**Kick-off: animatronic plush newborn kitten**

Our toy customers want a pet that seems alive in a child's lap and needs no pairing, charging or floor space. We will make an animatronic plush kitten that lies on its belly, at 300,000 a year. We are a plush-toy maker, strong in sewing, stuffing and hand finishing but weak at finding faults inside a closed toy. It must therefore be possible to run the moving parts before they are covered for good.

What it does:
- A stroke along the back, at no more than 3 N, wakes it. It mews and purrs, and the drive must not drown its voice.
- The head rises and sinks through 20 degrees, 30 times a minute.
- The eyes open as the head rises and are fully shut when it is down.
- Legs and tail are soft and can be laid as the child likes.

Limits:
- As it lies, at most 250 mm long, 190 mm wide and 135 mm high; at most 320 g with batteries.
- Standard household cells, 4.5 V in all. It draws 2 W on average while moving and runs for at least 3 hours on a set.

Rough handling:
- 50 N pressed on the back.
- 50 N on the head from any direction, muzzle included, at any point of its movement.
- 90 N pull on the nose.
- A child holding the head still, or a cell put in backwards, must do no harm.

It is used indoors, and wiped but never washed. Cells are changed with a screwdriver and cannot be reached without one. EN 71-1 and EN 62115 apply.

Materials, processes and suppliers are open. Please come back with a layout, the load cases and an honest list of what still needs testing.

---

The hands matter more than the motion. To nod the head I allow 35 mN m at the neck, most of it for the cloth that folds there. A 50 N push down on a muzzle 44 mm ahead of the neck makes 2.2 N m, some sixty times as much. The drive has to give way to a child, and where it cannot, the structure has to hold.

**Filling a trunk 144 mm long**

Cells come first, as the heaviest item. At 2 W the current is about 0.45 A. AAA cells give perhaps 0.7 Ah at that rate, under two hours. AA cells give about 1.8 Ah, so roughly four, and I accept their 70 g. Stacked in two layers they would take the height that the circuit board and back switch need, so three lie abreast in a belly bay 55.5 mm long and 44.8 mm wide. The gearbox, 50 mm long, stands ahead of them and carries the neck. A 27 mm speaker closes off the chest.

The hard trunk is two ABS shells with 2 mm walls, parted at the trunk's widest line so that both draw straight, with a slide only for the sound holes in the chest. Four screws close them. They fit round the gearbox with 0.3 mm of gap, so they back it up when the head is pushed.

**One motor for head and eyes**

A second motor in the head would put another 17 g on a head of about 40 g and take wires across a moving neck. I use one motor and let the nod work the lids.

Gearing the motor straight to the neck would mean sixty reversals a minute, each needing its end sensed. An eccentric runs one way only. Its throw of 3.2 mm works through a link on a 17 mm lever and gives 21.7° of nod. Pivot play of about 0.5 mm takes 1.7° of that and leaves 20°. The eccentric is 11 mm across so that the 3 mm shaft can pass right through it (3.2 + 1.5 = 4.7 mm of its 5.5 mm radius) and run in a bearing on each side.

The motor is a stock 130-size brushed type: 6,000 rpm at 0.65 mN m. For 30 rpm I need about 200:1. Three spur stages of 4, 4 and 4.2 give 67:1, which leaves a fourth stage at motor speed. As a gear pair it would whine over the voice, so it is a 3:1 rubber belt. The total is 201.6:1 and 29.8 rpm. At 55% efficiency the cam shaft gets 0.65 × 201.6 × 0.55 = 72 mN m. The nod needs 35 × 3.2 / 17 = 7 mN m. A smaller motor would do on torque; I keep this one as a common part with reserve for fading cells.

Between output gear and eccentric sits a face-tooth clutch under a coil spring. It slips at 0.10 N m if the teeth bear at mid-width, and at 0.12 N m if they bear at their outer edge. At mid-nod that is a push of 11 to 13 N on the muzzle. A cam on the same shaft, after the clutch, works a microswitch, so slipping never loses the head's position.

At the two ends of the nod the eccentric is at dead centre and the clutch cannot slip. With the head up, 50 N down on the muzzle puts 50 × 44 / 16.8 = 131 N into the link and 190 MPa into the cam shaft. With the head down the muzzle stands 49 mm ahead of the neck, and the link takes 50 × 49 / 16.6 = 148 N. The cam shaft then sees about 430 N mm at its flat, whose section modulus is 2.0 mm³: 215 MPa, against the 300 MPa or so at which drawn C10C yields. The plastics round it are the harder question, and I return to them below.

**A neck and a gearbox that go together every time**

The neck is an acetal yoke, 14.4 mm wide, with deep flanges round a 2.4 mm web. It turns on a 3 mm steel pin between two towers of the gearbox, and a second pin in an arc slot stops it 1.5° beyond each end.

The gearbox is two ABS halves. Four steel pins are pressed into one half, and the other must find them all. If all fitted closely, the scatter between two mouldings would jam them. Only the third axle has a close round bore, with 0.04 mm of play. The neck pin has a slot pointing at that axle, and the rest have 0.3 mm of room.

The gears are acetal and nylon. The third gear's long bore is drilled after moulding, because draft would let it tilt. The fast input shaft runs in sintered bushes; at 30 rpm the cam shaft runs in the case itself.

**Eyes, nose and back**

Both lids are one ABS rocker. A spring-wire link joins its 4.6 mm arm to a fixed point on the gearbox, 12 mm from the neck axis, so the lids shut as the head sinks. The stroke is 59°, about 50° after play. If all the play is lost at the shut end, the lid's edge still lies 7.2 × sin 20° = 2.5 mm below its axis, and the eye opening ends at 2.0 mm. A coil in the link, about 2 N/mm, gives the whole 4.5 mm stroke to a poking finger, with 9 N in the link. The eyes are 12 mm balls behind openings of 11.5 × 7.4 mm, so they cannot be pulled through.

The nose has a barbed stem that locks into a ratchet washer behind the plush. At 90 N its 3.1 mm core carries 12 MPa.

The whiskers are soft thread, embroidered flat on the muzzle before it is sewn up, at some cost to the look. Standing whiskers of 0.4 mm nylon would see about 700 MPa at 90 N on one, so they might break, and a child could choke on a loose piece or get it in the eye.

For the stroke I prefer a sprung plate, 36 × 24 mm, to a switch in the cloth, which would need wires through the coat. The plate sinks 1.8 mm and lands on the shell, so a hard press never bottoms the switch.

**Coat and wiring**

The coat is 2 mm plush. All panels are die-cut flat; darts and seams shape the rounded ones. Lining cloth closes each stuffed limb, so legs and tail stay soft and no fibre reaches the mechanism.

At this volume the hard plastics are injection moulded, the battery contacts stamped, and the two special shafts cold-headed from wire. Motor, belt, bushes, switches, speaker, plain pins and screws are bought.

Leads run along the trunk walls, and none crosses the neck. The four plugs differ in series or number of ways, so leads cannot be swapped. A 0.75 A resettable fuse sits on the plus contact, and the motor has its own of 0.35 A. Ribs beside each plus plate pass a cell's pip but hold a reversed cell's flat end 0.5 mm off.

**Assembly and service**

The gearbox is built on its side and dropped into the lower shell, followed by the board and the upper shell. The nod can now be run. The body coat is drawn on through its open spine seam, then the skull halves close over the yoke with the eyes inside, and the lids can be run too. The head coat follows, the belly panel goes on last, and the remaining seams are closed by hand. Cells are reached through a belly flap and a screwed door. Any other repair means unpicking seams; I accept that.

**Check against the brief**

- Size: met. Forepaw to tail tip is 226 mm of the 250 allowed, the hind feet spread 171 mm of 190, and the ears reach about 120 mm of 135.
- Mass: met by estimate, 60 + 42 + 70 + 18 + 40 + 55 = 285 g for trunk, gearbox, cells, electrics, head and coat, against 320 g.
- Nod of 20°: just reached with all the play taken up, and nothing spare for wear or for parts that give under load. Before release the eccentric needs more throw than its 3.2 mm; how much is to be worked out, then tested. Rate: 29.8 a minute at the motor's rated load; the nod loads it less, so on fresh cells it runs faster. The controller must hold it to 30 by the home signal; how is still open, and the true rate is to be tested.
- Eyes fully shut: 0.5 mm to spare as seen from the front, but that rests on my estimate of the play; to be tested.
- Supply: met, three AA cells give 4.5 V. Power: not shown. The motor takes 0.3 A and the speaker about 0.1 A on average, so 1.8 W; loud peaks pass 2 W. The speaker's share is a guess and the board's is left out, so the average must be measured and the loudness set to suit. Three hours: to be tested.
- Stroke: the bare plate needs about 1.9 N at full travel. Under the coat, to be tested.
- Mew and purr: a voice chip on the board drives the speaker; how well it is heard over the drive is to be tested.
- Soft legs and tail: met, they hold only fibre.
- Running before covering: met, in two steps.
- Cells behind a screw: met. Reversed cell: met by the ribs.
- Held head: the clutch slips, and the controller cuts the motor if no home signal comes within 4 s. To be tested for wear.
- 50 N on the back: the plate's two legs carry 50 / 42 mm² = 1.2 MPa. The shell under them is to be tested.
- 50 N on the head: not met. For a lasting load I estimate 42 to 45 N at the neck towers. Before release they need thicker walls. How thick, and how far that widens the neck, is still to be worked out, and the model does not have them yet. The link is moulded in glass-filled PBT. In plain nylon, if its eyes can tilt freely in their play, it would buckle at 80 N, which is 80 × 16.6 / 49 = 27 N on the muzzle. It needs 148 / 80 = 1.85 times that stiffness, and the glass-filled PBT gives at least four times, or 320 N. The glass may wear the acetal eccentric faster. The neck under load is the first thing to test.
- 90 N on the nose: not shown. The stem carries 12 MPa in its core and 24 MPa on its barb, against about 40 MPa for ABS; its square notches, washer and plush are to be tested. The pull also reaches the neck towers. With the head up it puts 90 × 21 / 16.8 = 112 N into the link on top of its own 90 N, so the thicker walls must be worked out for this load too.
- Indoors, wiped: met without seals. EN 71-1 and EN 62115: to be tested.

Other weak spots are my own choices, and stay open. The cam shaft wears on ABS; if a life test shows too much, it needs bushes. The eye frame has only a light press fit, whose grip across the moulding scatter is to be worked out. The motor's plug can be forced into one side of the home switch's socket; it does no harm there, but the other plug then has no place.

design.py (build123d, millimetres) builds the pieces and their assembly, and ends with product, the parts list, where each made piece names the folder of its shop programs. Its other words: bodies: what moves as one, the first standing still; joins: how the copies of a body hold; joints: a tree, each at 0 in the pose drawn; holds_by: the pair that keeps a setting, or hand, or load; flexible: thin and springy; stops: copies that meet at the end of a range; loops: pins that close a linkage; couples: gears, screws, belts and cables; followers: pushed along until they touch; springs: their two ends; cables: drawn only; order: each copy with the way it comes from, and how far; show: about six seconds of the product at work; set: formed after fitting; slings: cloth or cord fast to two bodies; in_place: wound, tied or threaded where it sits; yearly: how many are made in a year; spec: the ratings, loads, sizes and flows of such a product; turn: leaves its place by turning; drives: what moves each axis. Part 1 of 3:

FILE: design.py
import math
from bisect import bisect
from functools import cache
from itertools import accumulate

from build123d import *


# ---------------------------------------------------------------- axes (x, z); all lie along y
NECK, NOD_LEVER, LEVER_UP = (0, 70), 17, -52  # the lever under the pivot, and its angle with the head raised
LID, LID_ARM, ARM_OPEN = (20.5, 97), 4.6, 193  # the lid axis runs through both eyes
ANCHOR_R, ANCHOR_ANGLE = 12, -17  # the lid link's fixed end, from the neck pivot
NOD, STOP_R, STOP_ANGLE = 21.8, 11, -96  # the stop pin, from the neck pivot
CAM, THROW = (-20, 40), 3.2  # 20 degrees of nod are left after the play of the pivots
MOTOR = (4, 36)
MODULE, PINION_Z, WHEEL_Z, OUTPUT_Z, SHIFT, BACKLASH = 0.5, 10, 40, 42, 0.25, 0.1
TRAIN_ANGLES = (-85, -44, 0)  # from the cam shaft to the third, second and input shaft


def polar(centre, radius, angle):
    return centre[0] + radius * math.cos(math.radians(angle)), centre[1] + radius * math.sin(math.radians(angle))


def bearing(a, b):
    return math.degrees(math.atan2(b[1] - a[1], b[0] - a[0]))


THIRD = polar(CAM, MODULE * (PINION_Z + OUTPUT_Z) / 2, TRAIN_ANGLES[0])
SECOND = polar(THIRD, MODULE * (PINION_Z + WHEEL_Z) / 2, TRAIN_ANGLES[1])
INPUT = polar(SECOND, MODULE * (PINION_Z + WHEEL_Z) / 2, TRAIN_ANGLES[2])
LEVER_PIN = polar(NECK, NOD_LEVER, LEVER_UP)
STOP_PIN = polar(NECK, STOP_R, STOP_ANGLE)
CRANK_ANGLE = bearing(CAM, LEVER_PIN)  # top dead centre: head up, eyes open
ECCENTRIC = polar(CAM, THROW, CRANK_ANGLE)
LINK_L = math.dist(ECCENTRIC, LEVER_PIN)
ANCHOR, ARM_PIN = polar(NECK, ANCHOR_R, ANCHOR_ANGLE), polar(LID, LID_ARM, ARM_OPEN)
LID_LINK_L = math.dist(ANCHOR, ARM_PIN)

# ---------------------------------------------------------------- plush coat
PLUSH = 2  # backing and pressed pile
SEAM_BELLY, SEAM_NECK, SEAM_HEAD, SEAM_MOUTH = 2, 62, 73, 81  # z
SEAM_WRIST, SEAM_FACE, SEAM_TAIL, SEAM_TIP = 31, 33, -116, -148  # x
SEAM_HIP, SEAM_ANKLE = 44, {-1: 55, 1: 66}  # y, outward; -1 is the kitten's right
WAIST_Z = 26  # the trunk's widest line
UPRIGHT = Plane((0, 0, 0), x_dir=(0, 0, 1), z_dir=(0, 1, 0))  # rows run up: (z, x0, x1, y0, y1)
SIDEWAYS = Plane((0, 0, 0), x_dir=(0, 1, 0), z_dir=(1, 0, 0))  # rows run across: (y, z0, z1, x0, x1)
FULL = (2.3, 4)  # a round back over a flat belly

TRUNK = dict(start=24, end=22, rows=[
    (-115, -34, 34, -2, 61, FULL, WAIST_Z), (-78, -38, 38, -4, 61.5, FULL, WAIST_Z), (-60, -37, 37, -4, 60, FULL, WAIST_Z),
    (-40, -35, 35, -4, 57, FULL, WAIST_Z), (-16, -34, 34, -4, 59, FULL, WAIST_Z), (33, -31, 31, -4, 55, FULL, WAIST_Z)])
WITHERS = dict(at=UPRIGHT, rows=[(20, -20, 20, -20, 20), (32, -26, 28, -27, 27), (44, -32, 30, -30, 30), (54, -35, 30, -29, 29), (62, -26, 30, -26, 26), (66, -21, 30, -24, 24)])
# The sleeve stands out in a roll, which pays out as the head sinks: 25 mm of cloth at the nape, whose seams part to 20 mm
COLLAR = dict(at=UPRIGHT, rows=[
    (58.5, -17, 29, -22, 22), (62, -26, 30, -26, 26), (63.5, -31, 31, -28.5, 28.5), (65, -33.3, 31.7, -29.7, 29.7), (67, -34, 32.3, -30.3, 30.3),
    (69, -32.7, 32.5, -29.8, 29.8), (70.7, -29, 32.4, -28.8, 28.8), (73, -20, 32, -27, 27), (75.5, -14, 31.5, -25.5, 25.5)])
HEAD = dict(at=UPRIGHT, end=20, tip=0.08, rows=[(67, -19, 28, -23, 23, 2.4), (73, -20, 32, -27, 27, 2.4), (82, -22, 36, -32, 32, 2.4), (90, -24, 36, -34, 34, 2.4), (118, -23, 33, -33, 33, 2.4)])
LEG = (2.2, 2.8)  # stuffed limbs flatten where they lie
FORELEG = {
    -1: dict(start=6, end=15, rows=[
        (-50, -27, -8, 36, 50, 2.2, 43), (-30, -36, -6, 25, 53, 2.2, 34), (-15, -40, -6, 12, 55, LEG, 23), (0, -43, -8, 3, 53, LEG, 15),
        (12, -43, -8, 2.5, 44, LEG, 12), (22, -43, -11, 2.5, 30, LEG, 12), (31, -42, -19, 2.5, 23, LEG, 11), (42, -43, -17, 0, 24, LEG, 11), (61, -42, -14, 0, 25, LEG, 11)]),
    1: dict(start=6, end=13, rows=[
        (-50, 8, 27, 36, 50, 2.2, 43), (-30, 6, 36, 25, 53, 2.2, 34), (-15, 6, 40, 12, 55, LEG, 23), (0, 8, 43, 3, 53, LEG, 15),
        (12, 8, 43, 2.5, 44, LEG, 12), (22, 10, 41, 2.5, 30, LEG, 12), (32, 17, 38, 2.5, 22, LEG, 11), (40, 11, 35, 0, 21, LEG, 10), (56, 7, 32, 0, 22, LEG, 10)])}
HIND_LEG = {
    -1: dict(at=SIDEWAYS, start=10, rows=[(-72, 1.5, 17.5, -93, -70), (-55, 1, 23, -99, -72), (-44, 3, 29, -96, -65), (-34, 4, 33, -97, -62), (-24, 6, 33, -100, -62)]),
    1: dict(at=SIDEWAYS, end=13, rows=[(24, 8, 33, -90, -48), (34, 4, 32, -88, -46), (44, 3, 28, -83, -45), (56, 2, 23, -74, -47), (66, 2, 21, -67, -44), (75, 0, 23, -62, -34), (91, 0, 24, -60, -31)])}
HIND_FOOT = dict(start=9, end=13, rows=[(-90, -76, -57, 0, 19), (-74, -77, -57, 0, 20), (-56, -77, -56, 0, 21)])  # the right foot lies turned forward
TAIL = dict(start=8, tip=0.25, rows=[(-164, -1, 15, 20, 36), (-152, -1, 15, 18, 34), (-146, -2, 14, 12, 29), (-139, -3, 14, 10, 28), (-128, -7, 13, 14, 36), (-116, -11, 12, 19, 45), (-104, -14, 14, 17, 48)])
TOE_R = 8
TOES = {("fore", -1): [(51, -34, 9), (54, -28, 10), (51, -21, 9)], ("fore", 1): [(46, 14, 9), (49, 19, 9), (46, 25, 9)],
        ("hind", -1): [(-63, -67, 10), (-68, -70.5, 9.5), (-77, -71, 9)], ("hind", 1): [(-52, 81, 9), (-46, 84, 10), (-39, 80, 9)]}
SNOUT = dict(end=9, rows=[(24, -11, 11, 78, 102, 2.1, 89), (33, -10, 10, 78, 100, 2.1, 89), (45, -9, 9, 79, 99, 2.1, 91)])  # the bridge of the nose
PAD = (33, 7, 86.5, 10)  # whisker pads: x, y, z, radius
CHIN = dict(end=8, rows=[(24, -13, 13, 70.5, 90, 2.4, 79), (42, -12, 12, 70.5, 89, 2.4, 79)])
EAR = dict(at=UPRIGHT, rows=[(-6, -11, 10, -15, 15, 2), (3, -9, 9, -12.5, 12.5, 2), (9, -7, 8, -9.5, 9.5, 2), (13, -5, 6, -6.8, 6.8, 2), (15.5, -3.3, 4.3, -4.3, 4.3, 2), (16.8, -1.5, 2.5, -2.2, 2.2, 2)])
EAR_ROOT, EAR_RISE, EAR_LEAD, EAR_TWIST = (9, 26.5, 106.5), 40, 10, 40  # x, y, z; degrees above level, forward, and of its mouth downward
EAR_MOUTH = 3
LINING_X = 0.5  # the lining's back, inside the ear's mouth
FLAP_X, FLAP_Y, FLAP_TONGUE = (-93, -16), 23.5, 6  # the opening in the belly
TAPE, TAPE_X = (10, 24, 0.8), -84  # hook-and-loop tape
TABS = [(x, side * y) for x, y in ((11, 18), (-98, 13)) for side in (-1, 1)]
TAB_W, TAB_NECK, TAB_BARB = 3, 4.4, 0.4
LINER, LEG_FILL = 0.3, (-6, 45)  # the lining cloth; x and z at which the forelegs' stuffing ends
FILL = PLUSH + 0.1
SLIT_SPARE, NOSE_HOLE = 0.2, 4.2  # the cloth ends so far short of an eye's rim; the hole for the nose's stem
WHISKER_D, WHISKER_ARC, WHISKER_DROOP = 0.4, (35, 50), (-21, -6, 9, 24)  # thread on the whisker pads: where it starts, from straight ahead, and its sweep; degrees below level
NOSE_X, NOSE_Z, NOSE_W, NOSE_H = 44.2, 91, 9, 7
NOSE_STEM, NOSE_BARB, BARB_FIRST, BARB_PITCH, BARBS = 4, 0.45, 3, 1.6, 3  # ratchet stem; the clip sits behind the second barb
RATCHET_D, RATCHET_H, RATCHET_BORE, RATCHET_WEB, RATCHET_RIM = 8, 3, 4.4, 0.6, 0.9  # the nose's clip
FINGERS, FINGER_T, FINGER_GAP, FINGER_CONE = 6, 0.5, 0.4, 1.8  # its sprung fingers, and the height over which they close in

# ---------------------------------------------------------------- fits and screws
DRAFT = 0.7
SHAFT_D, RUN, PLAY, SEAT_GRIP = 2, 0.1, 0.2, 0.03  # RUN: play of a pivot; SEAT_GRIP: interference of a pin in its seat
RUN_D = SHAFT_D + RUN
STUB_D, GRIP = 1.6, 0.06  # the knurled stub still passes the bush
SCREW_D, PILOT_D, CLEAR_D, BOSS_D, WELL_D, WELL_BOSS_D = 2.3, 1.8, 2.6, 4.8, 4.9, 7.4

# ---------------------------------------------------------------- trunk shells
SHELL_OUT, SHELL_WALL, LIP_H = PLUSH + 0.15, 2, 1.5
BOTTOM_Z = 3.6
FLOOR_Z = BOTTOM_Z + SHELL_WALL
TRUNK_SCREWS = [(x, side * y) for x, y in ((-76, 30.6), (-2.5, 25.6)) for side in (-1, 1)]
NECK_HOLE_REAR, CASE_GAP = -29, 0.3  # the shells close round the gearbox and carry what a hand puts on the head
CHEST_X, CHEST_Y, CHEST_Z, CHEST_R = (-22, 24), 22.5, (34, 59), 13  # the upper shell rises here and holds up the coat under the neck
BAY_X, BAY_Y, BAY_TOP, BAY_WALL = (-91.5, -36), 22.4, 20.6, 1.6  # three IEC LR6 (AA) cells, 14.5 x 50.5 at most
ROOF_Z = BAY_TOP + BAY_WALL
CELL_D, CELL_L, CELL_PITCH, CELL_Z = 14.3, 50.3, 14.8, 13.1
CELLS = [(-CELL_PITCH, 1), (0, -1), (CELL_PITCH, 1)]  # y, and the way along x that the plus end points
CONTACT_T, CONTACT_W, CONTACT_TAB, TAB_BEND, TAB_END = 0.5, 6, 3, 60, 2.5
CONTACT_LINK, TONGUE_BEND, TONGUE_END = (-4.5, -2.2), 30, 1.8  # the bridge's strip, from the cell's axis; a tongue under each plate leads the cell's pip onto it
GUARD_GAP, GUARD_H = 6.5, CONTACT_T + 0.5  # ribs beside each plus plate pass the pip (5.5 x 1) and keep a reversed cell's flat end off, IEC 60086-5
FUSE_AT, FUSE_D, FUSE_PITCH = (-40.5, 8.5, 24.22), 7, 5
CELL_SPRING = dict(wire=0.5, outer=4.8, active_coils=4, free_length=8, fitted_length=round(BAY_X[1] - BAY_X[0] - 2 * CONTACT_T - CELL_L, 2))
DOOR_Y, DOOR_SCREW_X, DOOR_SEAT_Z, DOOR_CUP_D = 23.4, -97.6, 7.4, 8.4
NUT_Z = 9.4
SLIDER_AT, SLIDER_Z, SLIDER, SLIDER_TRAVEL, SLIDER_PITCH, KNOB = (-24.5, 19.3), FLOOR_Z + 0.8, (12.7, 6.6, 6.4), 2.2, 4.7, 3.9  # slide switch SS12D10
SPEAKER_D, SPEAKER_X = 27, (20, 22.5)
BAFFLE_X, BAFFLE, CONE_D = SPEAKER_X[1] + 0.3, 1.4, 24  # a wall across both shells parts the front of the cone from its back
GRILLE_D, GRILLE_PITCH, GRILLE_ROWS = 3, 4.5, ((4, 5), (8, 4))  # each row's distance from the shells' seam, and its holes
BOARD_AT, BOARD = (-64, 0, 28), (45, 30, 1.2)
BOARD_HOLES = [(-18.5, -11), (18.5, 0)]
# JST series: pitch; the header's length beyond its outer pins, its width, height and wall; the height with the plug in
JST = {"XH": (2.5, 4.9, 5.75, 7, 0.8, 9.8), "PH": (2, 3.9, 4.5, 6, 0.5, 8), "ZH": (1.5, 3, 3.5, 4.5, 0.5, 5.6)}
PLUGS = {"battery": ("XH", 2), "home": ("PH", 3), "motor": ("PH", 2), "speaker": ("ZH", 2)}  # series and ways: no two alike, so that leads cannot be swapped
SOCKETS = {"battery": (7, 10.8), "home": (16, 11), "motor": (6.5, -11), "speaker": (15, -11)}
PLATE_X, PLATE, PLATE_TRAVEL, SWITCH_STROKE = -68, (36, 24), 1.8, 2.5  # the switch closes at 1 mm
WELL_Z, GUIDE_Z, SEAT_Z, STEM_D = 49, 38.5, 55.5, 4.8
PLATE_SPRING = dict(wire=0.45, outer=9, active_coils=3, free_length=10.5, fitted_length=SEAT_Z - WELL_Z)

# ---------------------------------------------------------------- gearbox
CASE_Y, CASE_WALL = 14, 1.5
CASE_IN = CASE_Y - CASE_WALL
CASE_REAR, CASE_FRONT = -33.5, 16.5
CASE_OUTLINE = [(CASE_REAR, 13), (-22, 5.8), (CASE_FRONT, 5.8), (CASE_FRONT, 69), (4, 77), (-11.6, 77), (-11.6, 56.5), (-26, 54), (CASE_REAR, 47)]
CASE_SCREWS = [(-30.4, 16), (13.4, 9), (-8.6, 72)]
CASE_PEGS, CASE_PEG = [(13, 21.5), (-14, 52.6)], (2.8, 7)  # they guide the cover before it meets a shaft: diameter, length
# The cover is located by the third axle, in a round bore, and by the neck pin, in a slot that points at that axle.
LOCATE, FLOAT = 0.04, 0.3  # play at these two; room along the slot, and round the other pins and the pegs, for the scatter of two mouldings
CASE_LUG, LUG_Z = (-12, 22.4), (14, 16.4)
SHAFT_END, STUB_L, PIN_L = 19.7, 5.2, 24
AXLE_SEAT, SECOND_AXLE_L, THIRD_AXLE_L = -16, 18, 28  # the axles are pressed into the base, down to this y
LAND = 2.8  # the plain length of a cored bore
BUSH_D, BUSH_L = 4, 2  # sintered bushes of the input shaft
INPUT_SHAFT, INPUT_COLLAR = dict(length=17.2, knurls=[(0.5, 4.7), (9.1, 12.6)]), (3.2, 0.7)  # knurls under pulley and pinion; the pinion stops on the collar
CAM_SHAFT_D, CAM_FLAT, CAM_SHAFT_Y = 3, 1, (-12.2, 19.5)  # one flat, so far from the axis, clocks both crank and home cam
COLLAR_D, COLLAR_Y = 4.2, (-7.7, -4.2)  # the clutch spring is shut in between this collar and the E-clip
CLIP_Y, CLIP_GROOVE, GROOVE_W, CLIP_D, CLIP_T = 17.3, 2.3, 0.65, 6, 0.6  # DIN 6799
FACE = 2.5  # width of a wheel's teeth
PINION_Y, SECOND_Y, THIRD_Y, OUTPUT_Y = (-11, -6.5), (-10.3, -3.5), (-7.3, 6.5), (2, 5)
RETAINER_Y, CRANK_Y, LINK_Y = (COLLAR_Y[1], -3), (5, 7.3, 10.3), (7.5, 10.1)
CLUTCH_TEETH, CLUTCH_R, CLUTCH_H, CLUTCH_FLANK = 6, (4.2, 6), 0.6, 35
# 14 N as fitted and 17 N on the crests: it slips at 17 N x 6 mm x tan(35 + 14 degrees of friction) = 0.12 N m
CLUTCH_SPRING = dict(wire=0.8, outer=7.6, active_coils=3, free_length=9.2, fitted_length=6)
ECCENTRIC_D, LEVER_PIN_D, LINK_RIM = 11, 4.4, 1.8
BELT, BELT_Y, PULLEY_D = 1.2, -17, (6, 18)  # square belt; pitch diameters
CAM_Y, CAM_R, CAM_LIFT, JOURNAL_D = (CASE_Y + 0.5, CLIP_Y), 3.6, 4, 5.4  # it takes the lever from nearly free to 0.3 off the switch
HOME_AT, HOME, HOME_HOLES = (-25.3, 25.3), (12.8, 6.5, 5.8), 6.5  # microswitch D2F: middle of its underside, sizes, hole centres
HOME_PIVOT = (HOME_AT[0] - 5, HOME_AT[1] + HOME[1] + 0.45)
TERMINAL_X, FILTER, FILTER_Y, FILTER_PADS, FILTER_HOLE = 7.2, (20, 14, 0.8), 15, (3.9, 4.5), 3.4
NECK_PIN_D, HUB_Y, YOKE_WEB = 3, 7.2, 2.4
# The lid link is a spring in its middle: at 2 N/mm it carries the free lids, and gives their whole stroke of 4.5 mm to a finger at 9 N
WIRE_D, WIRE_BEND, WIRE_LEG = 0.8, 1.6, 3.3
COIL_R, COIL_TURNS, COIL_PITCH, COIL_FROM = 4, 4, 2.4, 8

# ---------------------------------------------------------------- head
SKULL_WALL, SKULL_RIM, SKULL_DRAFT = 2, 74.5, 1.5
YOKE_HOLES, CROWN_SCREW, SPIGOT = [(-8, 85), (3, 85)], (-6, 105), 3  # the skull's bosses enter the yoke by SPIGOT
FRAME_X, FRAME_PEGS, FRAME_Y, FRAME_Z, PEG_D = 10.5, (90, 103.5), 18.5, (83, 105.5), 3
FACE_X, FACE_Z, FACE_SCREW_Z, FACE_SEAT_X = 15, (81.5, 106.5), 86.5, 24.5  # the face plate, and where it sits on the eye frame's bosses
EYE_Y, EYE_R, EYE_POST_D = 14.5, 6, 6.8
EYE_SLIT, EYE_SLIT_AT = (11.5, 7.4), (15.5, 98.7)  # width and height; y and z
LID_R, SOCKET_R, LID_OPEN, LID_STROKE, LID_SPARE = (6.3, 7.2), 7.55, 30, 59.5, 3  # the stops lie LID_SPARE degrees beyond the stroke
LID_HUB_D, TRUNNION_D, TRUNNION_Y = 4.2, 3, (5.2, 7.1)


# ================================================================ sculpted bodies
def section(x, y0, y1, z0, z1, n, mid):
    """24 points round the outline across X at x: y0 to y1 wide at height mid, z0 to z1 high. n: 2 an ellipse, 4 nearly square (above, below). Both halves lean in from mid by 2 degrees of draft."""
    y, half, points = (y0 + y1) / 2, (y1 - y0) / 2, []
    for way, high, power in ((1, z1 - mid, n[0]), (-1, z0 - mid, n[1])):
        lean = math.tan(math.radians(2)) * abs(high)
        turns = [k * math.pi / 200 for k in range(201)]
        rise = [abs(math.sin(t)) ** (2 / power) if 0 < k < 200 else 0 for k, t in enumerate(turns)]
        fine = [(y + way * (half - lean * r) * math.copysign(abs(math.cos(t)) ** (2 / power), math.cos(t)), mid + high * r) for t, r in zip(turns, rise)]
        run = [0, *accumulate(math.dist(a, b) for a, b in zip(fine, fine[1:]))]
        spots = [(bisect(run, s := run[-1] * k / 12) - 1, s) for k in range(12)]
        points += [Vector(x, *(a + (b - a) * (s - run[i]) / (run[i + 1] - run[i]) for a, b in zip(fine[i], fine[i + 1]))) for i, s in spots]
    return points[15:] + points[:15]


def domed(row, depth, tip):
    """Rows that close an end over depth, to a flat that is `tip` times as wide."""
    x, y0, y1, z0, z1, n, mid = row
    y = (y0 + y1) / 2
    return [(x + depth * (1 - math.sqrt(1 - f * f)), y + (y0 - y) * f, y + (y1 - y) * f, mid + (z0 - mid) * f, mid + (z1 - mid) * f, n, mid)
            for f in (tip, 0.2, 0.3, 0.4, 0.5, 0.6, 0.7, 0.8, 0.87, 0.93, 0.97, 0.99, 1) if f >= tip]


def even(rows):
    """Rows at even steps, on curves that pass through the given ones and never overshoot them."""
    flat = [(*r[:5], *(r[5] if isinstance(r[5], tuple) else (r[5], r[5])), r[6]) for r in rows]
    steps = [math.hypot(b[0] - a[0], max(abs(v - u) for u, v in zip(a[1:5], b[1:5]))) for a, b in zip(flat, flat[1:])]
    rates = [[(v - u) / h for u, v in zip(a, b)] for a, b, h in zip(flat, flat[1:], steps)]
    slopes = [rates[0], *([2 * p * q / (p + q) if p * q > 0 else 0 for p, q in zip(a, b)] for a, b in zip(rates, rates[1:])), rates[-1]]
    out, count = [], min(max(round(sum(steps) / 4), 16), 34)
    for i in range(count):
        s, k = i * sum(steps) / (count - 1), 0
        while k < len(steps) - 1 and s > steps[k]:
            s, k = s - steps[k], k + 1
        t, h = s / steps[k], steps[k]
        r = [(1 + 2 * t) * (1 - t) ** 2 * a + t * (1 - t) ** 2 * h * p + t * t * (3 - 2 * t) * b + t * t * (t - 1) * h * q
             for a, b, p, q in zip(flat[k], flat[k + 1], slopes[k], slopes[k + 1])]
        out.append((*r[:5], (r[5], r[6]), r[7]))
    return out


def body(rows, under=0.0, start=None, end=None, at=Plane.XY, tip=0.12):
    """A smooth solid along X through rows (x, y0, y1, z0, z1, n, mid), its surface lying `under` below the one that the rows give. start, end: the depth of a dome there."""
    rows = [(*r[:5], r[5] if len(r) > 5 else 2.3, r[6] if len(r) > 6 else (r[3] + r[4]) / 2) for r in rows]
    for way, depth in ((1, start), (-1, end)):
        first, *rest = rows[::way]
        rows = ((domed(first, way * depth, tip) if depth else [first]) + rest)[::way]
    grid, wires = [section(*r) for r in even(rows)], []
    for k, ring in enumerate(grid):
        before, after = grid[max(k - 1, 0)], grid[min(k + 1, len(grid) - 1)]
        points = [p - (ring[(j + 1) % 24] - ring[j - 1]).cross(after[j] - before[j]).normalized() * under for j, p in enumerate(ring)]
        if k in (0, len(grid) - 1):
            points = [Vector(sum(q.X for q in points) / 24, p.Y, p.Z) for p in points]
        wires.append(at * Wire([Edge.make_spline(points, periodic=True, parameters=list(range(25)))]))
    return Solid.make_loft(wires)


def ball(x, y, z, radius, under=0.0):
    return Solid.make_sphere(radius - under, Plane((x, y, z)))


def block(x=(-200, 100), y=(-120, 120), z=(-20, 140)):
    """A box between limits."""
    (x0, x1), (y0, y1), (z0, z1) = sorted(x), sorted(y), sorted(z)
    return Solid.make_box(x1 - x0, y1 - y0, z1 - z0, Plane((x0, y0, z0)))


@cache
def trunk(under):
    return body(under=under, **TRUNK)


@cache
def head(under):
    return body(under=under, **HEAD)


@cache
def foreleg(side, under):
    return body(under=under, **FORELEG[side])


@cache
def hind_leg(side, under):
    return body(under=under, **HIND_LEG[side])


@cache
def tail(under):
    return body(under=under, **TAIL)


def torso(side, under):
    return [trunk(under), body(under=under, **WITHERS), foreleg(side, under), hind_leg(side, under), tail(under)]


def forepaw(side, under):
    return [foreleg(side, under), *(ball(*toe, TOE_R, under) for toe in TOES["fore", side])]


def hind_paw(side, under):
    return [hind_leg(side, under), *([body(under=under, **HIND_FOOT)] if side < 0 else []), *(ball(*toe, TOE_R, under) for toe in TOES["hind", side])]


def muzzle(under):
    x, y, z, radius = PAD
    return [body(under=under, **SNOUT), ball(x, -y, z, radius, under), ball(x, y, z, radius, under)]


def ear_place(side):
    rise, lead = math.radians(EAR_RISE), math.radians(EAR_LEAD)
    out = Vector(math.sin(lead), side * math.cos(rise) * math.cos(lead), math.sin(rise) * math.cos(lead))
    ahead = Vector(1, 0, 0) - out * out.X
    return Location(Plane((EAR_ROOT[0], side * EAR_ROOT[1], EAR_ROOT[2]), x_dir=ahead, z_dir=out)) * Rot(0, 0, side * EAR_TWIST)


# ================================================================ plain features
X, Y, Z = Vector(1, 0, 0), Vector(0, 1, 0), Vector(0, 0, 1)
SLOPE = math.tan(math.radians(DRAFT))


def at(place, y):
    return Vector(place[0], y, place[1])


def across(place, y, angle=0):
    """Where a piece lies whose own z runs along y, with its own x at that angle above the product's."""
    return Location(Plane(at(place, y), x_dir=at(polar((0, 0), 1, angle), 0), z_dir=Y))


def pin(start, way, length, d):
    return Solid.make_cylinder(d / 2, length, Plane(start, z_dir=way))


def post(tip, way, length, d, draft=DRAFT):
    """A round boss, or the pin that forms a hole: d at its tip, growing by the draft along way."""
    return Solid.make_cone(d / 2, d / 2 + length * math.tan(math.radians(draft)), length, Plane(tip, z_dir=way))


def pilot(mouth, way, depth, d, lead=0.3, draft=0):
    """A hole with a lead-in, d across at half its depth."""
    flare = depth / 2 * math.tan(math.radians(draft))
    return turned((0, 0), (d / 2 + flare + lead, 0), (d / 2 + flare, lead), (d / 2 - flare, depth), (0, depth)).moved(Location(Plane(mouth, z_dir=way)))


def screw_hole(mouth, way, depth):
    return pilot(mouth, way, depth, PILOT_D, draft=0.55)


def bore(mouth, way, depth, d, land=LAND):
    """A cored hole: a lead-in, draft, and a plain land at its far end."""
    top = d / 2 + max(depth - land, 0) * SLOPE
    corners = [(top + 0.4, 0), (top, 0.4), *([(d / 2, depth - land)] if depth - land > 0.4 else []), (d / 2, depth)]
    return turned((0, 0), *corners, (0, depth)).moved(Location(Plane(mouth, z_dir=way)))


def slotted_bore(place, y, depth, d, travel, angle):
    """A cored slot along y, d wide and longer by travel at that angle above x: a lead-in, draft, and a plain land at its far end."""
    top = d + 2 * (depth - LAND) * SLOPE
    with BuildPart() as slot:
        for length, width, taper in ((0.4, top + 0.8, 45), (depth - LAND, top, DRAFT), (depth, d, 0)):
            with BuildSketch() as outline:
                SlotCenterToCenter(travel, width)
            extrude(outline.sketch, length, taper=taper)
    return slot.part.moved(across(place, y, angle))


def rib(tip, way, length, w, h, radius=0):
    """A rib, pad or pocket: w (along x, or else y) by h at its tip, growing by the draft along way."""
    ends = []
    for along in (0, length):
        grow = along * SLOPE
        with BuildSketch(Plane(Vector(tip) + way * along, x_dir=Y if way.X else X, z_dir=way)) as end:
            RectangleRounded(w + 2 * grow, h + 2 * grow, radius + grow) if radius else Rectangle(w + 2 * grow, h + 2 * grow)
        ends.append(end.sketch.wire())
    return Solid.make_loft(ends, ruled=True)


def turned(*profile):
    """A solid of revolution about z from (radius, z) corners."""
    return Solid.revolve(Face(Wire.make_polygon([(r, 0, z) for r, z in profile])), 360, Axis.Z)


def teeth(count, shift):
    """The outline of an involute spur gear, 20 degrees, with a tooth on x."""
    pitch, angle = MODULE * count / 2, math.radians(20)
    base, root, tip = pitch * math.cos(angle), pitch - MODULE * (1.25 - shift), pitch + MODULE * (1 + shift)
    thick = MODULE * (math.pi / 2 + 2 * shift * math.tan(angle)) - BACKLASH / 2
    involute = lambda r: math.tan(a := math.acos(min(base / r, 1))) - a
    half = lambda r: math.degrees(thick / (2 * pitch) + involute(pitch) - involute(r))
    low, edges = max(base, root), []
    for k in range(count):
        spot = lambda r, side, k=k: Vector(*polar((0, 0), r, 360 * k / count + side * half(r)))
        for side in (-1, 1):
            edges.append(Edge.make_three_point_arc(*(spot(r, side) for r in (low, (low + tip) / 2, tip))))
            if root < base:
                edges.append(Edge.make_line(spot(root, side), spot(base, side)))
        edges += [Edge.make_line(spot(tip, -1), spot(tip, 1)), Edge.make_line(spot(root, 1), spot(root, -1, k + 1))]
    return Face(Wire(edges))


def meshed(place, angle, count, mate, mate_count):
    """The angle at which the gear at mate meshes with the one at place."""
    line = bearing(place, mate)
    return line + 180 - (0.5 - (line - angle) * count / 360) * 360 / mate_count


# ================================================================ plush coat
# Each panel: the stuffed form that it covers, and the seams that bound it.
PANELS = {
    "body_panel_right": (lambda u: torso(-1, u), dict(x=(SEAM_TAIL, SEAM_WRIST), y=(-SEAM_HIP, 0), z=(SEAM_BELLY, SEAM_NECK))),
    "body_panel_left": (lambda u: torso(1, u), dict(x=(SEAM_TAIL, SEAM_WRIST), y=(0, SEAM_HIP), z=(SEAM_BELLY, SEAM_NECK))),
    "chest_patch": (lambda u: [trunk(u)], dict(x=(SEAM_WRIST, 100))),
    "neck_sleeve": (lambda u: [body(under=u, **COLLAR)], dict(z=(SEAM_NECK, SEAM_HEAD))),
    "head_panel_right": (lambda u: [head(u)], dict(x=(-200, SEAM_FACE), y=(-120, 0), z=(SEAM_HEAD, 140))),
    "head_panel_left": (lambda u: [head(u)], dict(x=(-200, SEAM_FACE), y=(0, 120), z=(SEAM_HEAD, 140))),
    "muzzle": (muzzle, dict(x=(SEAM_FACE, 100), z=(SEAM_MOUTH, 140))),
    "chin": (lambda u: [body(under=u, **CHIN)], dict(x=(SEAM_FACE, 100), z=(SEAM_NECK, SEAM_MOUTH))),
    "forepaw_right": (lambda u: forepaw(-1, u), dict(x=(SEAM_WRIST, 100))),
    "forepaw_left": (lambda u: forepaw(1, u), dict(x=(SEAM_WRIST, 100))),
    "hind_leg_right": (lambda u: [hind_leg(-1, u)], dict(y=(-SEAM_ANKLE[-1], -SEAM_HIP))),
    "hind_leg_left": (lambda u: [hind_leg(1, u)], dict(y=(SEAM_HIP, SEAM_ANKLE[1]))),
    "hind_paw_right": (lambda u: hind_paw(-1, u), dict(y=(-120, -SEAM_ANKLE[-1]))),
    "hind_paw_left": (lambda u: hind_paw(1, u), dict(y=(SEAM_ANKLE[1], 120))),
    "ear": (lambda u: [body(under=u, **EAR)], dict(x=(-200, EAR_MOUTH), z=(0, 140))),
    "tail": (lambda u: [tail(u)], dict(x=(SEAM_TIP, SEAM_TAIL))),
    "tail_tip": (lambda u: [tail(u)], dict(x=(-200, SEAM_TIP))),
}


def panel(name, *holes):
    form, seams = PANELS[name]
    with BuildPart() as plush:
        for solid in form(0):
            add(solid, clean=False)
        add(block(**seams), mode=Mode.INTERSECT, clean=False)
        for solid in form(PLUSH):
            add(solid, mode=Mode.SUBTRACT, clean=False)
        for hole in holes:
            add(hole, mode=Mode.SUBTRACT, clean=False)
    return plush.part


def eye_slit(side, grow=0.0, draft=1):
    """The oval opening of an eye, widening toward the front."""
    ends = []
    for along in (1.5, 15):
        with BuildSketch(Plane.YZ.offset(LID[0] + along)) as end:
            with Locations((side * EYE_SLIT_AT[0], EYE_SLIT_AT[1])):
                Ellipse(*(size / 2 + grow + (along - 7) * math.tan(math.radians(draft)) for size in EYE_SLIT))
        ends.append(end.sketch.wire())
    return Solid.make_loft(ends, ruled=True)


def nose_hole():
    return pin((NOSE_X + 2, 0, NOSE_Z), -X, 10.5, NOSE_HOLE)


def make_body_panel_right():
    return panel("body_panel_right")


def make_body_panel_left():
    return panel("body_panel_left")


def make_chest_patch():
    return panel("chest_patch")


def make_neck_sleeve():
    return panel("neck_sleeve")


def make_head_panel_right():
    return panel("head_panel_right", eye_slit(-1, SLIT_SPARE, 0))


def make_head_panel_left():
    return panel("head_panel_left", eye_slit(1, SLIT_SPARE, 0))


def make_muzzle():
    return panel("muzzle", nose_hole())


def make_chin():
    return panel("chin")


def make_ear():
    return panel("ear")


def make_forepaw_right():
    return panel("forepaw_right")


def make_forepaw_left():
    return panel("forepaw_left")


def make_hind_leg_right():
    return panel("hind_leg_right")


def make_hind_leg_left():
    return panel("hind_leg_left")


def make_hind_paw_right():
    return panel("hind_paw_right")


def make_hind_paw_left():
    return panel("hind_paw_left")


def make_tail():
    return panel("tail")


def make_tail_tip():
    return panel("tail_tip")


def make_ear_lining():
    mouth = body(under=PLUSH, **EAR).intersect(Face.make_rect(60, 60, Plane.YZ.offset(LINING_X + PLUSH / 2)))
    with BuildPart() as lining:
        with BuildSketch():
            add(Plane.YZ.offset(LINING_X + PLUSH / 2).to_local_coords(mouth.face()))
            with Locations((0, -27)):  # the root follows the head
                Circle(29, mode=Mode.SUBTRACT)
            split(bisect_by=Plane.XZ.offset(-0.5), keep=Keep.BOTTOM)
        extrude(amount=PLUSH)
    return lining.part


@cache
def belly():
    """The outline where the body panels end."""
    return trunk(0).intersect(Face.make_rect(400, 200, Plane.XY.offset(SEAM_BELLY))).face().translate((0, 0, -SEAM_BELLY))


def flap_outline():
    with BuildSketch() as flap:
        with Locations((sum(FLAP_X) / 2, 0)):
            RectangleRounded(FLAP_X[1] - FLAP_X[0], 2 * FLAP_Y, 4)
        with Locations((FLAP_X[0], 0)):
            Rectangle(40, 2 * FLAP_TONGUE)
    return flap.sketch


def make_belly_panel():
    with BuildPart() as plush:
        with BuildSketch():
            add(belly())
            add(flap_outline(), mode=Mode.SUBTRACT)
        extrude(amount=PLUSH, dir=Z)
    return plush.part


def make_belly_flap():  # covers the door and the main switch
    with BuildPart() as plush:
        with BuildSketch():
            add(belly())
            add(flap_outline(), mode=Mode.INTERSECT)
        extrude(amount=PLUSH, dir=Z)
    return plush.part


def make_tape():
    with BuildPart() as tape:
        Box(*TAPE, align=(Align.CENTER, Align.CENTER, Align.MIN))
    return tape.part


def make_skin_tab():
    """A foot to sew on, and two barbed prongs that snap through the trunk's floor"""
    foot, top, out, thin = BOTTOM_Z - SEAM_BELLY, FLOOR_Z - SEAM_BELLY + 0.15, TAB_NECK / 2, 0.8
    with BuildPart() as tab:
        with BuildSketch():
            with BuildLine():
                Polyline((0, 0), (5, 0), (5, foot), (out + 1.2, foot), (out + 1.2, thin), (out, thin), (out, top), (out + TAB_BARB + 0.1, top),
                         (out - 0.2, top + 1.8), (out - thin, top + 1.8), (out - thin, thin), (0, thin))
                mirror(about=Plane.YZ)
            make_face()
        extrude(amount=TAB_W / 2, both=True)
    return tab.part


def stuffed_foreleg(side, inset):
    """The room for a foreleg's stuffing, between the coat and the trunk's shell."""
    leg = foreleg(side, PLUSH + inset) & block(x=(LEG_FILL[0] + inset, 100), z=(-20, LEG_FILL[1] - inset))
    return (leg - trunk(PLUSH - inset)).solids().sort_by(SortBy.VOLUME)[-1]


def foreleg_liner(side):
    """A sock of lining cloth, sewn into the wrist seam: with the paw it makes a closed bag"""
    with BuildPart() as liner:
        add(stuffed_foreleg(side, 0) & block(x=(-200, SEAM_WRIST)), clean=False)
        add(stuffed_foreleg(side, LINER), mode=Mode.SUBTRACT, clean=False)
    return liner.part


def make_foreleg_liner_right():
    return foreleg_liner(-1)


def make_foreleg_liner_left():
    return foreleg_liner(1)


def hip_seam(side):
    return Plane((0, side * SEAM_HIP, 0), x_dir=X, z_dir=-side * Y)


TAIL_SEAM = Plane.YZ.offset(SEAM_TAIL)


def closure(limb, seam):
    """A patch of lining cloth, sewn into the seam at a limb's root: it shuts the stuffing in"""
    root = limb.intersect(Face.make_rect(400, 400, seam)).face()
    with BuildPart() as patch:
        with BuildSketch():
            add(seam.to_local_coords(root))
        extrude(amount=LINER, dir=Z)
    return patch.part


def make_hip_closure_right():
    return closure(hind_leg(-1, PLUSH), hip_seam(-1))


def make_hip_closure_left():
    return closure(hind_leg(1, PLUSH), hip_seam(1))


def make_tail_closure():
    return closure(tail(PLUSH), TAIL_SEAM)


def filling(solids, *holes, **limits):
    """Polyester fibre"""
    with BuildPart() as fibre:
        for solid in solids:
            add(solid, clean=False)
        add(block(**limits), mode=Mode.INTERSECT, clean=False)
        for hole in holes:
            add(hole, mode=Mode.SUBTRACT, clean=False)
    return fibre.part.solids().sort_by(SortBy.VOLUME)[-1]


def make_foreleg_filling(side):
    return filling([stuffed_foreleg(side, LINER + 0.1)])


def make_hind_filling(side):
    return filling([hind_leg(side, FILL), *([body(under=FILL, **HIND_FOOT)] if side < 0 else [])], y=(side * (SEAM_HIP + 0.1), side * 120))


def make_tail_filling():
    return filling([tail(FILL)], x=(-200, SEAM_TAIL - 0.1))


def make_muzzle_filling():
    """The face plate closes it at the back."""
    return filling(muzzle(FILL), nose_hole(), x=(SEAM_FACE + 1, NOSE_X - 5), z=(SEAM_MOUTH, 140))


def make_whisker():
    """Soft thread, embroidered flat on a whisker pad, whose middle is the origin"""
    with BuildPart() as whisker:
        with BuildLine() as line:
            CenterArc((0, 0), PAD[3] + WHISKER_D / 2 - 0.05, *WHISKER_ARC)
        with BuildSketch(Plane(line.line @ 0, z_dir=line.line % 0)):
            Circle(WHISKER_D / 2)
        sweep()
    return whisker.part


def whisker_place(side, droop):
    x, y, z, _ = PAD
    out = Vector(0, side * math.cos(math.radians(droop)), -math.sin(math.radians(droop)))
    return Location(Plane((x, side * y, z), x_dir=X, z_dir=X.cross(out)))


def make_nose():
    with BuildPart() as nose:
        with BuildSketch() as back:
            Polygon((0, -NOSE_H * 0.72), (NOSE_W * 0.68, NOSE_H * 0.36), (-NOSE_W * 0.68, NOSE_H * 0.36), align=None)
            fillet(back.vertices(), 1.5)
        extrude(amount=2, taper=8)
        fillet(nose.edges().group_by(Axis.Z)[-1], 1)
        # Square barbs: a pull of 90 N puts 12 MPa on the stem's core and 24 MPa on the barb
        crest, core = NOSE_STEM / 2, NOSE_STEM / 2 - NOSE_BARB
        barbs = [(r, -BARB_FIRST - k * BARB_PITCH - down) for k in range(BARBS) for r, down in ((core, 0), (crest, 0), (crest, 0.3), (core, BARB_PITCH - 0.5))]
        add(turned((0, 0), (crest, 0), (crest, 1.3 - BARB_FIRST), (core, 0.5 - BARB_FIRST), *barbs, (0, barbs[-1][1])))
    return nose.part


# ================================================================ trunk
BAY_MID, BAY_L = sum(BAY_X) / 2, BAY_X[1] - BAY_X[0]


@cache
def room():
    return trunk(SHELL_OUT + SHELL_WALL) & block(z=(FLOOR_Z, 140))


def inside_trunk(solids):
    """Bosses and ribs, ended in the middle of the wall."""
    return [s & trunk(SHELL_OUT + 0.7) for s in solids]


def lower_shell_holes():
    """What passes through the floor and the bay's roof."""
    slots = [block((x, x + way * (CONTACT_T + PLAY)), (y - CONTACT_TAB / 2 - 0.15, y + CONTACT_TAB / 2 + 0.15), (BAY_TOP, ROOF_Z))
             for x, way in zip(BAY_X, (1, -1)) for y in (-CELL_PITCH, 0, CELL_PITCH)]
    tabs = [block((x - TAB_NECK / 2 - 0.1, x + TAB_NECK / 2 + 0.1), (y - TAB_W / 2 - 0.1, y + TAB_W / 2 + 0.1), (BOTTOM_Z, FLOOR_Z)) for x, y in TABS]
    x, y = SLIDER_AT
    half = KNOB / 2 + 0.4
    knob = block((x - half - SLIDER_TRAVEL / 2, x + half + SLIDER_TRAVEL / 2), (y - half, y + half), (BOTTOM_Z, SLIDER_Z))
    screws = [pin((x, y, WAIST_Z - 2), Z, 2, CLEAR_D) for x, y in TRUNK_SCREWS]
    hooks = [block((BAY_X[1] - 1, BAY_X[1] + BAY_WALL + 0.5), (y - 2.2, y + 2.2), (BOTTOM_Z, FLOOR_Z + 2)) for y in (-CELL_PITCH / 2, CELL_PITCH / 2)]
    return [*slots, *tabs, knob, *screws, *hooks, pin((DOOR_SCREW_X, 0, DOOR_SEAT_Z), Z, NUT_Z - DOOR_SEAT_Z, 2.9)]


def grille(way):
    """Sound holes in the chest, above or below the shells' seam."""
    return [pin((BAFFLE_X + BAFFLE + 0.4, (k - (count - 1) / 2) * GRILLE_PITCH, WAIST_Z + way * off), X, 12, GRILLE_D) for off, count in GRILLE_ROWS for k in range(count)]


def baffle(way):
    """One shell's half of the speaker's wall; the speaker's rim is glued to it."""
    start = WAIST_Z + LIP_H + (0.1 if way > 0 else 0)
    wall = rib((BAFFLE_X + BAFFLE / 2, 0, start), way * Z, 23, BAFFLE, 60) - pin((SPEAKER_X[0], 0, WAIST_Z), X, 8, CONE_D)
    return wall if way > 0 else wall - block(y=(-CONE_D / 2 - 0.1, CONE_D / 2 + 0.1), z=(WAIST_Z - 1, start))


def door_outline(gap):
    with BuildSketch() as outline:
        with Locations((BAY_MID - 0.5, 0)):
            RectangleRounded(BAY_L + 1 + 2 * gap, 2 * (DOOR_Y + gap), 1 + gap)
        with Locations((DOOR_SCREW_X + 4, 0)):
            SlotCenterToCenter(8, DOOR_CUP_D + 2 * gap)
    return outline.sketch


def cell_guard(end, y, way):
    """A rib on the bay's end wall, with a ramp at its foot."""
    foot = CELL_Z + CONTACT_LINK[1] + PLAY
    with BuildPart() as guard:
        with BuildSketch(Plane.XZ.offset(-y)):
            Polygon(*((end - way * out, z) for out, z in ((-0.5, foot), (0, foot), (GUARD_H, foot + 1.2), (GUARD_H, BAY_TOP + 0.5), (-0.5, BAY_TOP + 0.5))[::-way]), align=None)
        extrude(amount=0.7, both=True)
    return guard.part

def make_lower_shell():
    bx, by, bz = BOARD_AT
    with BuildPart() as shell:
        add(trunk(SHELL_OUT) & block(z=(BOTTOM_Z, WAIST_Z)), clean=False)
        add(trunk(SHELL_OUT + 1.05) & block(z=(WAIST_Z - 1, WAIST_Z + LIP_H)), clean=False)  # lip
        add(room(), mode=Mode.SUBTRACT, clean=False)
        # screw wells; the speaker's baffle, channels and stop
        add(inside_trunk([post((x, y, WAIST_Z), -Z, WAIST_Z - BOTTOM_Z - 1, WELL_BOSS_D) for x, y in TRUNK_SCREWS]), clean=False)
        add(baffle(-1) & trunk(SHELL_OUT + 1.4), clean=False)
        for side in (-1, 1):
            channel = rib((sum(SPEAKER_X) / 2, side * (SPEAKER_D / 2 + 0.4), WAIST_Z + LIP_H), -Z, 23, 5.6, 3)
            add(inside_trunk([channel - rib((sum(SPEAKER_X) / 2, 0, 3), Z, 26, 2.5, SPEAKER_D - 0.3)]), clean=False)
        add(inside_trunk([rib((sum(SPEAKER_X) / 2, 0, WAIST_Z - SPEAKER_D / 2), -Z, 8, 4, 1.3)]), clean=False)
        # battery bay, with the door's ledge and the nut's tower
        add(rib((BAY_MID, 0, ROOF_Z), -Z, ROOF_Z - FLOOR_Z + 1, BAY_L + 2 * BAY_WALL, 2 * (BAY_Y + BAY_WALL), 2), clean=False)
        add(rib((BAY_MID - 1, 0, FLOOR_Z + 1.5), -Z, 2.5, BAY_L + 3.6, 2 * DOOR_Y + 3.6, 2), clean=False)
        add(rib((DOOR_SCREW_X + 0.5, 0, NUT_Z), -Z, NUT_Z - FLOOR_Z + 1, DOOR_CUP_D + 4.4, DOOR_CUP_D + 3.4, 4), clean=False)
        add(rib((DOOR_SCREW_X + 0.6, 0, NUT_Z + 2.2), -Z, 2.5, 9.6, 7.8, 2), clean=False)
        add(rib((BAY_MID, 0, BAY_TOP), -Z, BAY_TOP, BAY_L, 2 * BAY_Y), mode=Mode.SUBTRACT, clean=False)
        for y in (-CELL_PITCH / 2, CELL_PITCH / 2):
            add(rib((BAY_MID, y, BAY_TOP - 3), Z, 3.5, BAY_L - 14, 1), clean=False)  # cell dividers
        for end, way in zip(BAY_X, (-1, 1)):
            for y, plus in CELLS:
                tongue = (end + way * 0.3, y, CELL_Z + CONTACT_LINK[0] + PLAY)
                add(rib((end + way * (BAY_WALL + 0.3), y, tongue[2] + 1.2), -Z, 5, 1.2, CONTACT_TAB + 3), clean=False)
                add(rib(tongue, -Z, 6, 1.6, CONTACT_TAB + 0.4), mode=Mode.SUBTRACT, clean=False)  # room for the contact's tongue
                for w, h in ((1, 5), (5, 1))[:2 if plus == way else 1]:  # plus and minus signs in the roof
                    with Locations((end - way * 11, y, BAY_TOP)):
                        Box(w, h, 0.6, mode=Mode.SUBTRACT)
                if plus == way:
                    add([cell_guard(end, y + side * (GUARD_GAP + 1.4) / 2, way) for side in (-1, 1)], clean=False)
        with BuildSketch(Plane.XY.offset(BOTTOM_Z)):
            add(door_outline(PLAY))
        extrude(amount=SHELL_WALL, mode=Mode.SUBTRACT, clean=False)
        add(post((DOOR_SCREW_X, 0, DOOR_SEAT_Z), -Z, 2.5, DOOR_CUP_D + 0.3), mode=Mode.SUBTRACT, clean=False)
        add(pin((DOOR_SCREW_X, 0, DOOR_SEAT_Z), Z, 0.6, 4.9), mode=Mode.SUBTRACT, clean=False)
        with BuildSketch(Plane((DOOR_SCREW_X, 0, NUT_Z))):  # ISO 4032 M2.5
            RegularPolygon(2.56, 6, major_radius=False)
        extrude(amount=3, mode=Mode.SUBTRACT, clean=False)
        # main switch's pocket
        add(block((SLIDER_AT[0] - SLIDER[0] / 2 - 1.3, SLIDER_AT[0] + SLIDER[0] / 2 + 1.3), (SLIDER_AT[1] - SLIDER[1] / 2 - 1.3, SLIDER_AT[1] + SLIDER[1] / 2 + 1.3), (FLOOR_Z - 1, SLIDER_Z + 2)), clean=False)
        with Locations((*SLIDER_AT, SLIDER_Z)):
            Box(SLIDER[0] + 0.3, SLIDER[1] + 0.3, 3, align=(Align.CENTER, Align.CENTER, Align.MIN), mode=Mode.SUBTRACT)
        # posts for gearbox and board
        for side in (-1, 1):  # webs that brace the posts and locate the gearbox sideways
            add(rib((CASE_LUG[0], side * (CASE_Y + CASE_GAP + 3), LUG_Z[0] - 0.5), -Z, LUG_Z[0] - FLOOR_Z, 1.5, 6), clean=False)
        for x, y, top, foot, d in [*((CASE_LUG[0], side * CASE_LUG[1], LUG_Z[0], FLOOR_Z, BOSS_D + 1) for side in (-1, 1)), *((bx + u, by + v, bz, ROOF_Z, BOSS_D) for u, v in BOARD_HOLES)]:
            add(post((x, y, top), -Z, top - foot + 0.5, d), clean=False)
            add(screw_hole((x, y, top), -Z, top - foot), mode=Mode.SUBTRACT, clean=False)
        for u, v in ((-18.5, 13.6), (10.75, 12.5), (10.75, -12.5), (PLATE_X - bx, 0)):
            add(rib((bx + u, by + v, bz), -Z, bz - ROOF_Z + 0.5, 1.2, 3 if v else 6), clean=False)
        add([post((x, y, WAIST_Z - 2), -Z, WAIST_Z, WELL_D) for x, y in TRUNK_SCREWS], mode=Mode.SUBTRACT, clean=False)
        add([*lower_shell_holes(), *grille(-1)], mode=Mode.SUBTRACT, clean=False)
    return shell.part


def neck_hole():
    """Close round the gearbox, with notches that pass its top screw and the lid link's coil."""
    front, low = CASE_FRONT + CASE_GAP, 48
    hole = rib(((NECK_HOLE_REAR + front) / 2, 0, low), Z, 20, front - NECK_HOLE_REAR, 2 * (CASE_Y + CASE_GAP), 0.5)
    return hole.fuse(rib((CASE_SCREWS[2][0], CASE_Y, low), Z, 20, 6, 5, 1), rib((front, 0, low), Z, 20, 4.4, 2 * COIL_R + 2.4, 1))


def chest(under):
    (x0, x1), (low, top) = CHEST_X, CHEST_Z
    hump = rib(((x0 + x1) / 2, 0, top - under), -Z, top - low, x1 - x0 - 2 * under, 2 * (CHEST_Y - under), CHEST_R - under)
    return hump.fillet(3 - under, hump.edges().group_by(Axis.Z)[-1])


def guide_bore():
    return post((PLATE_X, 0, GUIDE_Z), Z, WELL_Z - GUIDE_Z, STEM_D + PLAY)


def make_upper_shell():
    with BuildPart() as shell:
        add(trunk(SHELL_OUT) & block(z=(WAIST_Z, 140)), clean=False)
        add(trunk(SHELL_OUT + 0.95) & block(z=(WAIST_Z - 1, WAIST_Z + LIP_H + 0.1)), mode=Mode.SUBTRACT, clean=False)  # rebate for the lip
        add(chest(0), clean=False)
        add(room(), mode=Mode.SUBTRACT, clean=False)
        add(chest(SHELL_WALL), mode=Mode.SUBTRACT, clean=False)
        # screw bosses, the speaker's baffle and stop, and the well of the back plate
        for x, y in TRUNK_SCREWS:
            add(inside_trunk([post((x, y, WAIST_Z), Z, 30, BOSS_D), rib((x, y + math.copysign(3.5, y), WAIST_Z + LIP_H + 0.2), Z, 20, 2.6, 5)]), clean=False)
            add([screw_hole((x, y, WAIST_Z), Z, 7), post((x, y, WAIST_Z + 8.6), Z, 25, 2.4, 1.5)], mode=Mode.SUBTRACT, clean=False)
        add(baffle(1) & trunk(SHELL_OUT + 1.4), clean=False)
        add(rib((SPEAKER_X[1] - 0.6, 0, WAIST_Z + SPEAKER_D / 2 + 0.05), Z, 18, 2.6, 1.3), clean=False)
        add(inside_trunk([rib((CASE_REAR - CASE_GAP - 5, y, 41), Z, 20, 10, 1.5) for y in (-4, 4)]), clean=False)  # they back the gearbox
        add(inside_trunk([rib((PLATE_X, 0, WELL_Z - 1.6), Z, 15, PLATE[0] + 3.6, PLATE[1] + 3.6, 9.8)]), clean=False)
        add(post((PLATE_X, 0, GUIDE_Z), Z, WELL_Z - GUIDE_Z - 1, STEM_D + 3), clean=False)
        add([rib((PLATE_X, 0, WELL_Z), Z, 15, PLATE[0] + 0.4, PLATE[1] + 0.4, 8.2), guide_bore(), neck_hole(), *grille(1)], mode=Mode.SUBTRACT, clean=False)
    return shell.part


def make_back_plate():
    """A piece of the back that sinks under a stroking hand; its stem presses the switch on the board."""
    with BuildPart() as plate:
        add(trunk(SHELL_OUT) & rib((PLATE_X, 0, WELL_Z + 1), Z, 15, *PLATE, 8), clean=False)
        add(trunk(SHELL_OUT + 1.8), mode=Mode.SUBTRACT, clean=False)
        add(inside_trunk([post((PLATE_X, 0, SEAT_Z), Z, 4, PLATE_SPRING["outer"] + 1)]), clean=False)
        add(inside_trunk([rib((PLATE_X + u, 0, WELL_Z + PLATE_TRAVEL), Z, 10, 1.3, 16) for u in (-13, 13)]), clean=False)  # legs that land in the well
        add(post((PLATE_X, 0, WELL_Z + PLATE_TRAVEL), Z, SEAT_Z - WELL_Z - 1, STEM_D + 2.4), clean=False)
        add(post((PLATE_X, 0, GUIDE_Z), Z, WELL_Z + PLATE_TRAVEL - GUIDE_Z + 0.5, STEM_D), clean=False)
        add([screw_hole((PLATE_X, 0, GUIDE_Z), Z, 7), post((PLATE_X, 0, GUIDE_Z + 8.5), Z, 8, 2.2), post((PLATE_X, 0, WELL_Z + 3), Z, 10, 4.2)], mode=Mode.SUBTRACT, clean=False)
    return plate.part


def make_door():
    with BuildPart() as door:
        with BuildSketch(Plane.XY.offset(BOTTOM_Z)):
            add(door_outline(0))
        extrude(amount=SHELL_WALL)
        add(post((DOOR_SCREW_X, 0, DOOR_SEAT_Z), -Z, DOOR_SEAT_Z - FLOOR_Z, DOOR_CUP_D - 0.3))
        for y in (-CELL_PITCH / 2, CELL_PITCH / 2):  # hooks
            add(block((BAY_X[1] - 3, BAY_X[1] + BAY_WALL + 2), (y - 2, y + 2), (FLOOR_Z, FLOOR_Z + 1.3)))
        add([post((DOOR_SCREW_X, 0, DOOR_SEAT_Z - 1.5), -Z, 3, 5.4), pin((DOOR_SCREW_X, 0, BOTTOM_Z), Z, 5, 2.7)], mode=Mode.SUBTRACT)
    return door.part


TAB_ROOT, TAB_R = ROOF_Z - CELL_Z, 0.5  # where a contact's tab is bent, and its inside radius
TAB_TOP = TAB_ROOT + math.radians(TAB_BEND) * (TAB_R + CONTACT_T / 2) + TAB_END
TONGUE_ROOT = CONTACT_LINK[0] - 0.3


def contact_outline(cells, tab_top, tongue_end):
    """Corners (across, up, radius) of the flat plate for one or two cells: a finger for each, with a tab through the bay's roof above and a tongue below."""
    places, (low, link), top = [(k - (cells - 1) / 2) * CELL_PITCH for k in range(cells)], CONTACT_LINK, BAY_TOP - CELL_Z
    half, tab = CONTACT_W / 2, CONTACT_TAB / 2
    corners = [(places[0] - half, low, 0.5)]
    for u in places:
        corners += [(u - tab, low, 0), (u - tab, tongue_end, 0), (u + tab, tongue_end, 0), (u + tab, low, 0)]
    corners.append((places[-1] + half, low, 0.5))
    for u in places[::-1]:
        corners += [(u + half, link, 0.3)] * (u < places[-1])
        corners += [(u + half, top, 0.5), (u + tab, top, 0), (u + tab, tab_top, 0), (u - tab, tab_top, 0), (u - tab, top, 0), (u - half, top, 0.5)]
        corners += [(u - half, link, 0.3)] * (u > places[0])
    return corners


def contact(cells, fitted=True):
    """The tongues are bent back in the press; the tabs are bent over the roof once the plate is fitted."""
    corners = contact_outline(cells, TAB_ROOT if fitted else TAB_TOP, TONGUE_ROOT)
    with BuildPart() as plate:
        with BuildSketch() as flat:
            Polygon(*[c[:2] for c in corners], align=None)
            for u, v, radius in corners:
                if radius:
                    fillet(flat.vertices().sort_by_distance((u, v, 0))[0], radius)
        extrude(amount=CONTACT_T)
        tongues, *_, tabs = plate.faces().group_by(Axis.Y)
        for roots, way, angle, length in ((tongues, -1, TONGUE_BEND, TONGUE_END), (tabs if fitted else [], 1, TAB_BEND, TAB_END)):
            for root in roots:
                with BuildLine(Plane.YZ.offset(root.center().X)):
                    bend = JernArc((root.center().Y, CONTACT_T / 2), (way, 0), TAB_R + CONTACT_T / 2, angle)
                    Line(bend @ 1, bend @ 1 + (bend % 1) * length)
                sweep(root)
    return plate.part


def make_end_contact():
    return contact(1)


def make_bridge_contact():
    return contact(2)


def coil(wire, outer, fitted_length, **_):
    with BuildPart() as spring:
        with BuildSketch():
            Circle(outer / 2)
            Circle(outer / 2 - wire, mode=Mode.SUBTRACT)
        extrude(amount=fitted_length)
    return spring.part


def make_cell_spring():
    return coil(**CELL_SPRING)


def make_plate_spring():
    return coil(**PLATE_SPRING)


def make_clutch_spring():
    return coil(**CLUTCH_SPRING)


def make_main_board():
    with BuildPart() as board:
        with BuildSketch():
            RectangleRounded(*BOARD[:2], 1.5)
            with Locations(*BOARD_HOLES):
                Circle(CLEAR_D / 2, mode=Mode.SUBTRACT)
        extrude(amount=BOARD[2])
    return board.part


def make_filter_board():
    with BuildPart() as board:
        with BuildSketch():
            RectangleRounded(*FILTER[:2], 1.5)
            with Locations((-TERMINAL_X, 0), (TERMINAL_X, 0)):
                Circle(0.9, mode=Mode.SUBTRACT)
            Circle(FILTER_HOLE / 2, mode=Mode.SUBTRACT)  # for the rear end of the motor's shaft
        extrude(amount=FILTER[2])
    return board.part


# ================================================================ gearbox
HOME_FIXINGS = [(HOME_AT[0] + side * HOME_HOLES / 2, HOME_AT[1] + 1.5) for side in (-1, 1)]  # screw, peg
SECOND_AXLE_END = AXLE_SEAT + SECOND_AXLE_L
INPUT_Y = (PINION_Y[0] - PLAY, PINION_Y[1] + INPUT_COLLAR[1] + PLAY)
ANCHOR_Y = (-WIRE_BEND - 0.1, WIRE_D / 2 + PLAY)
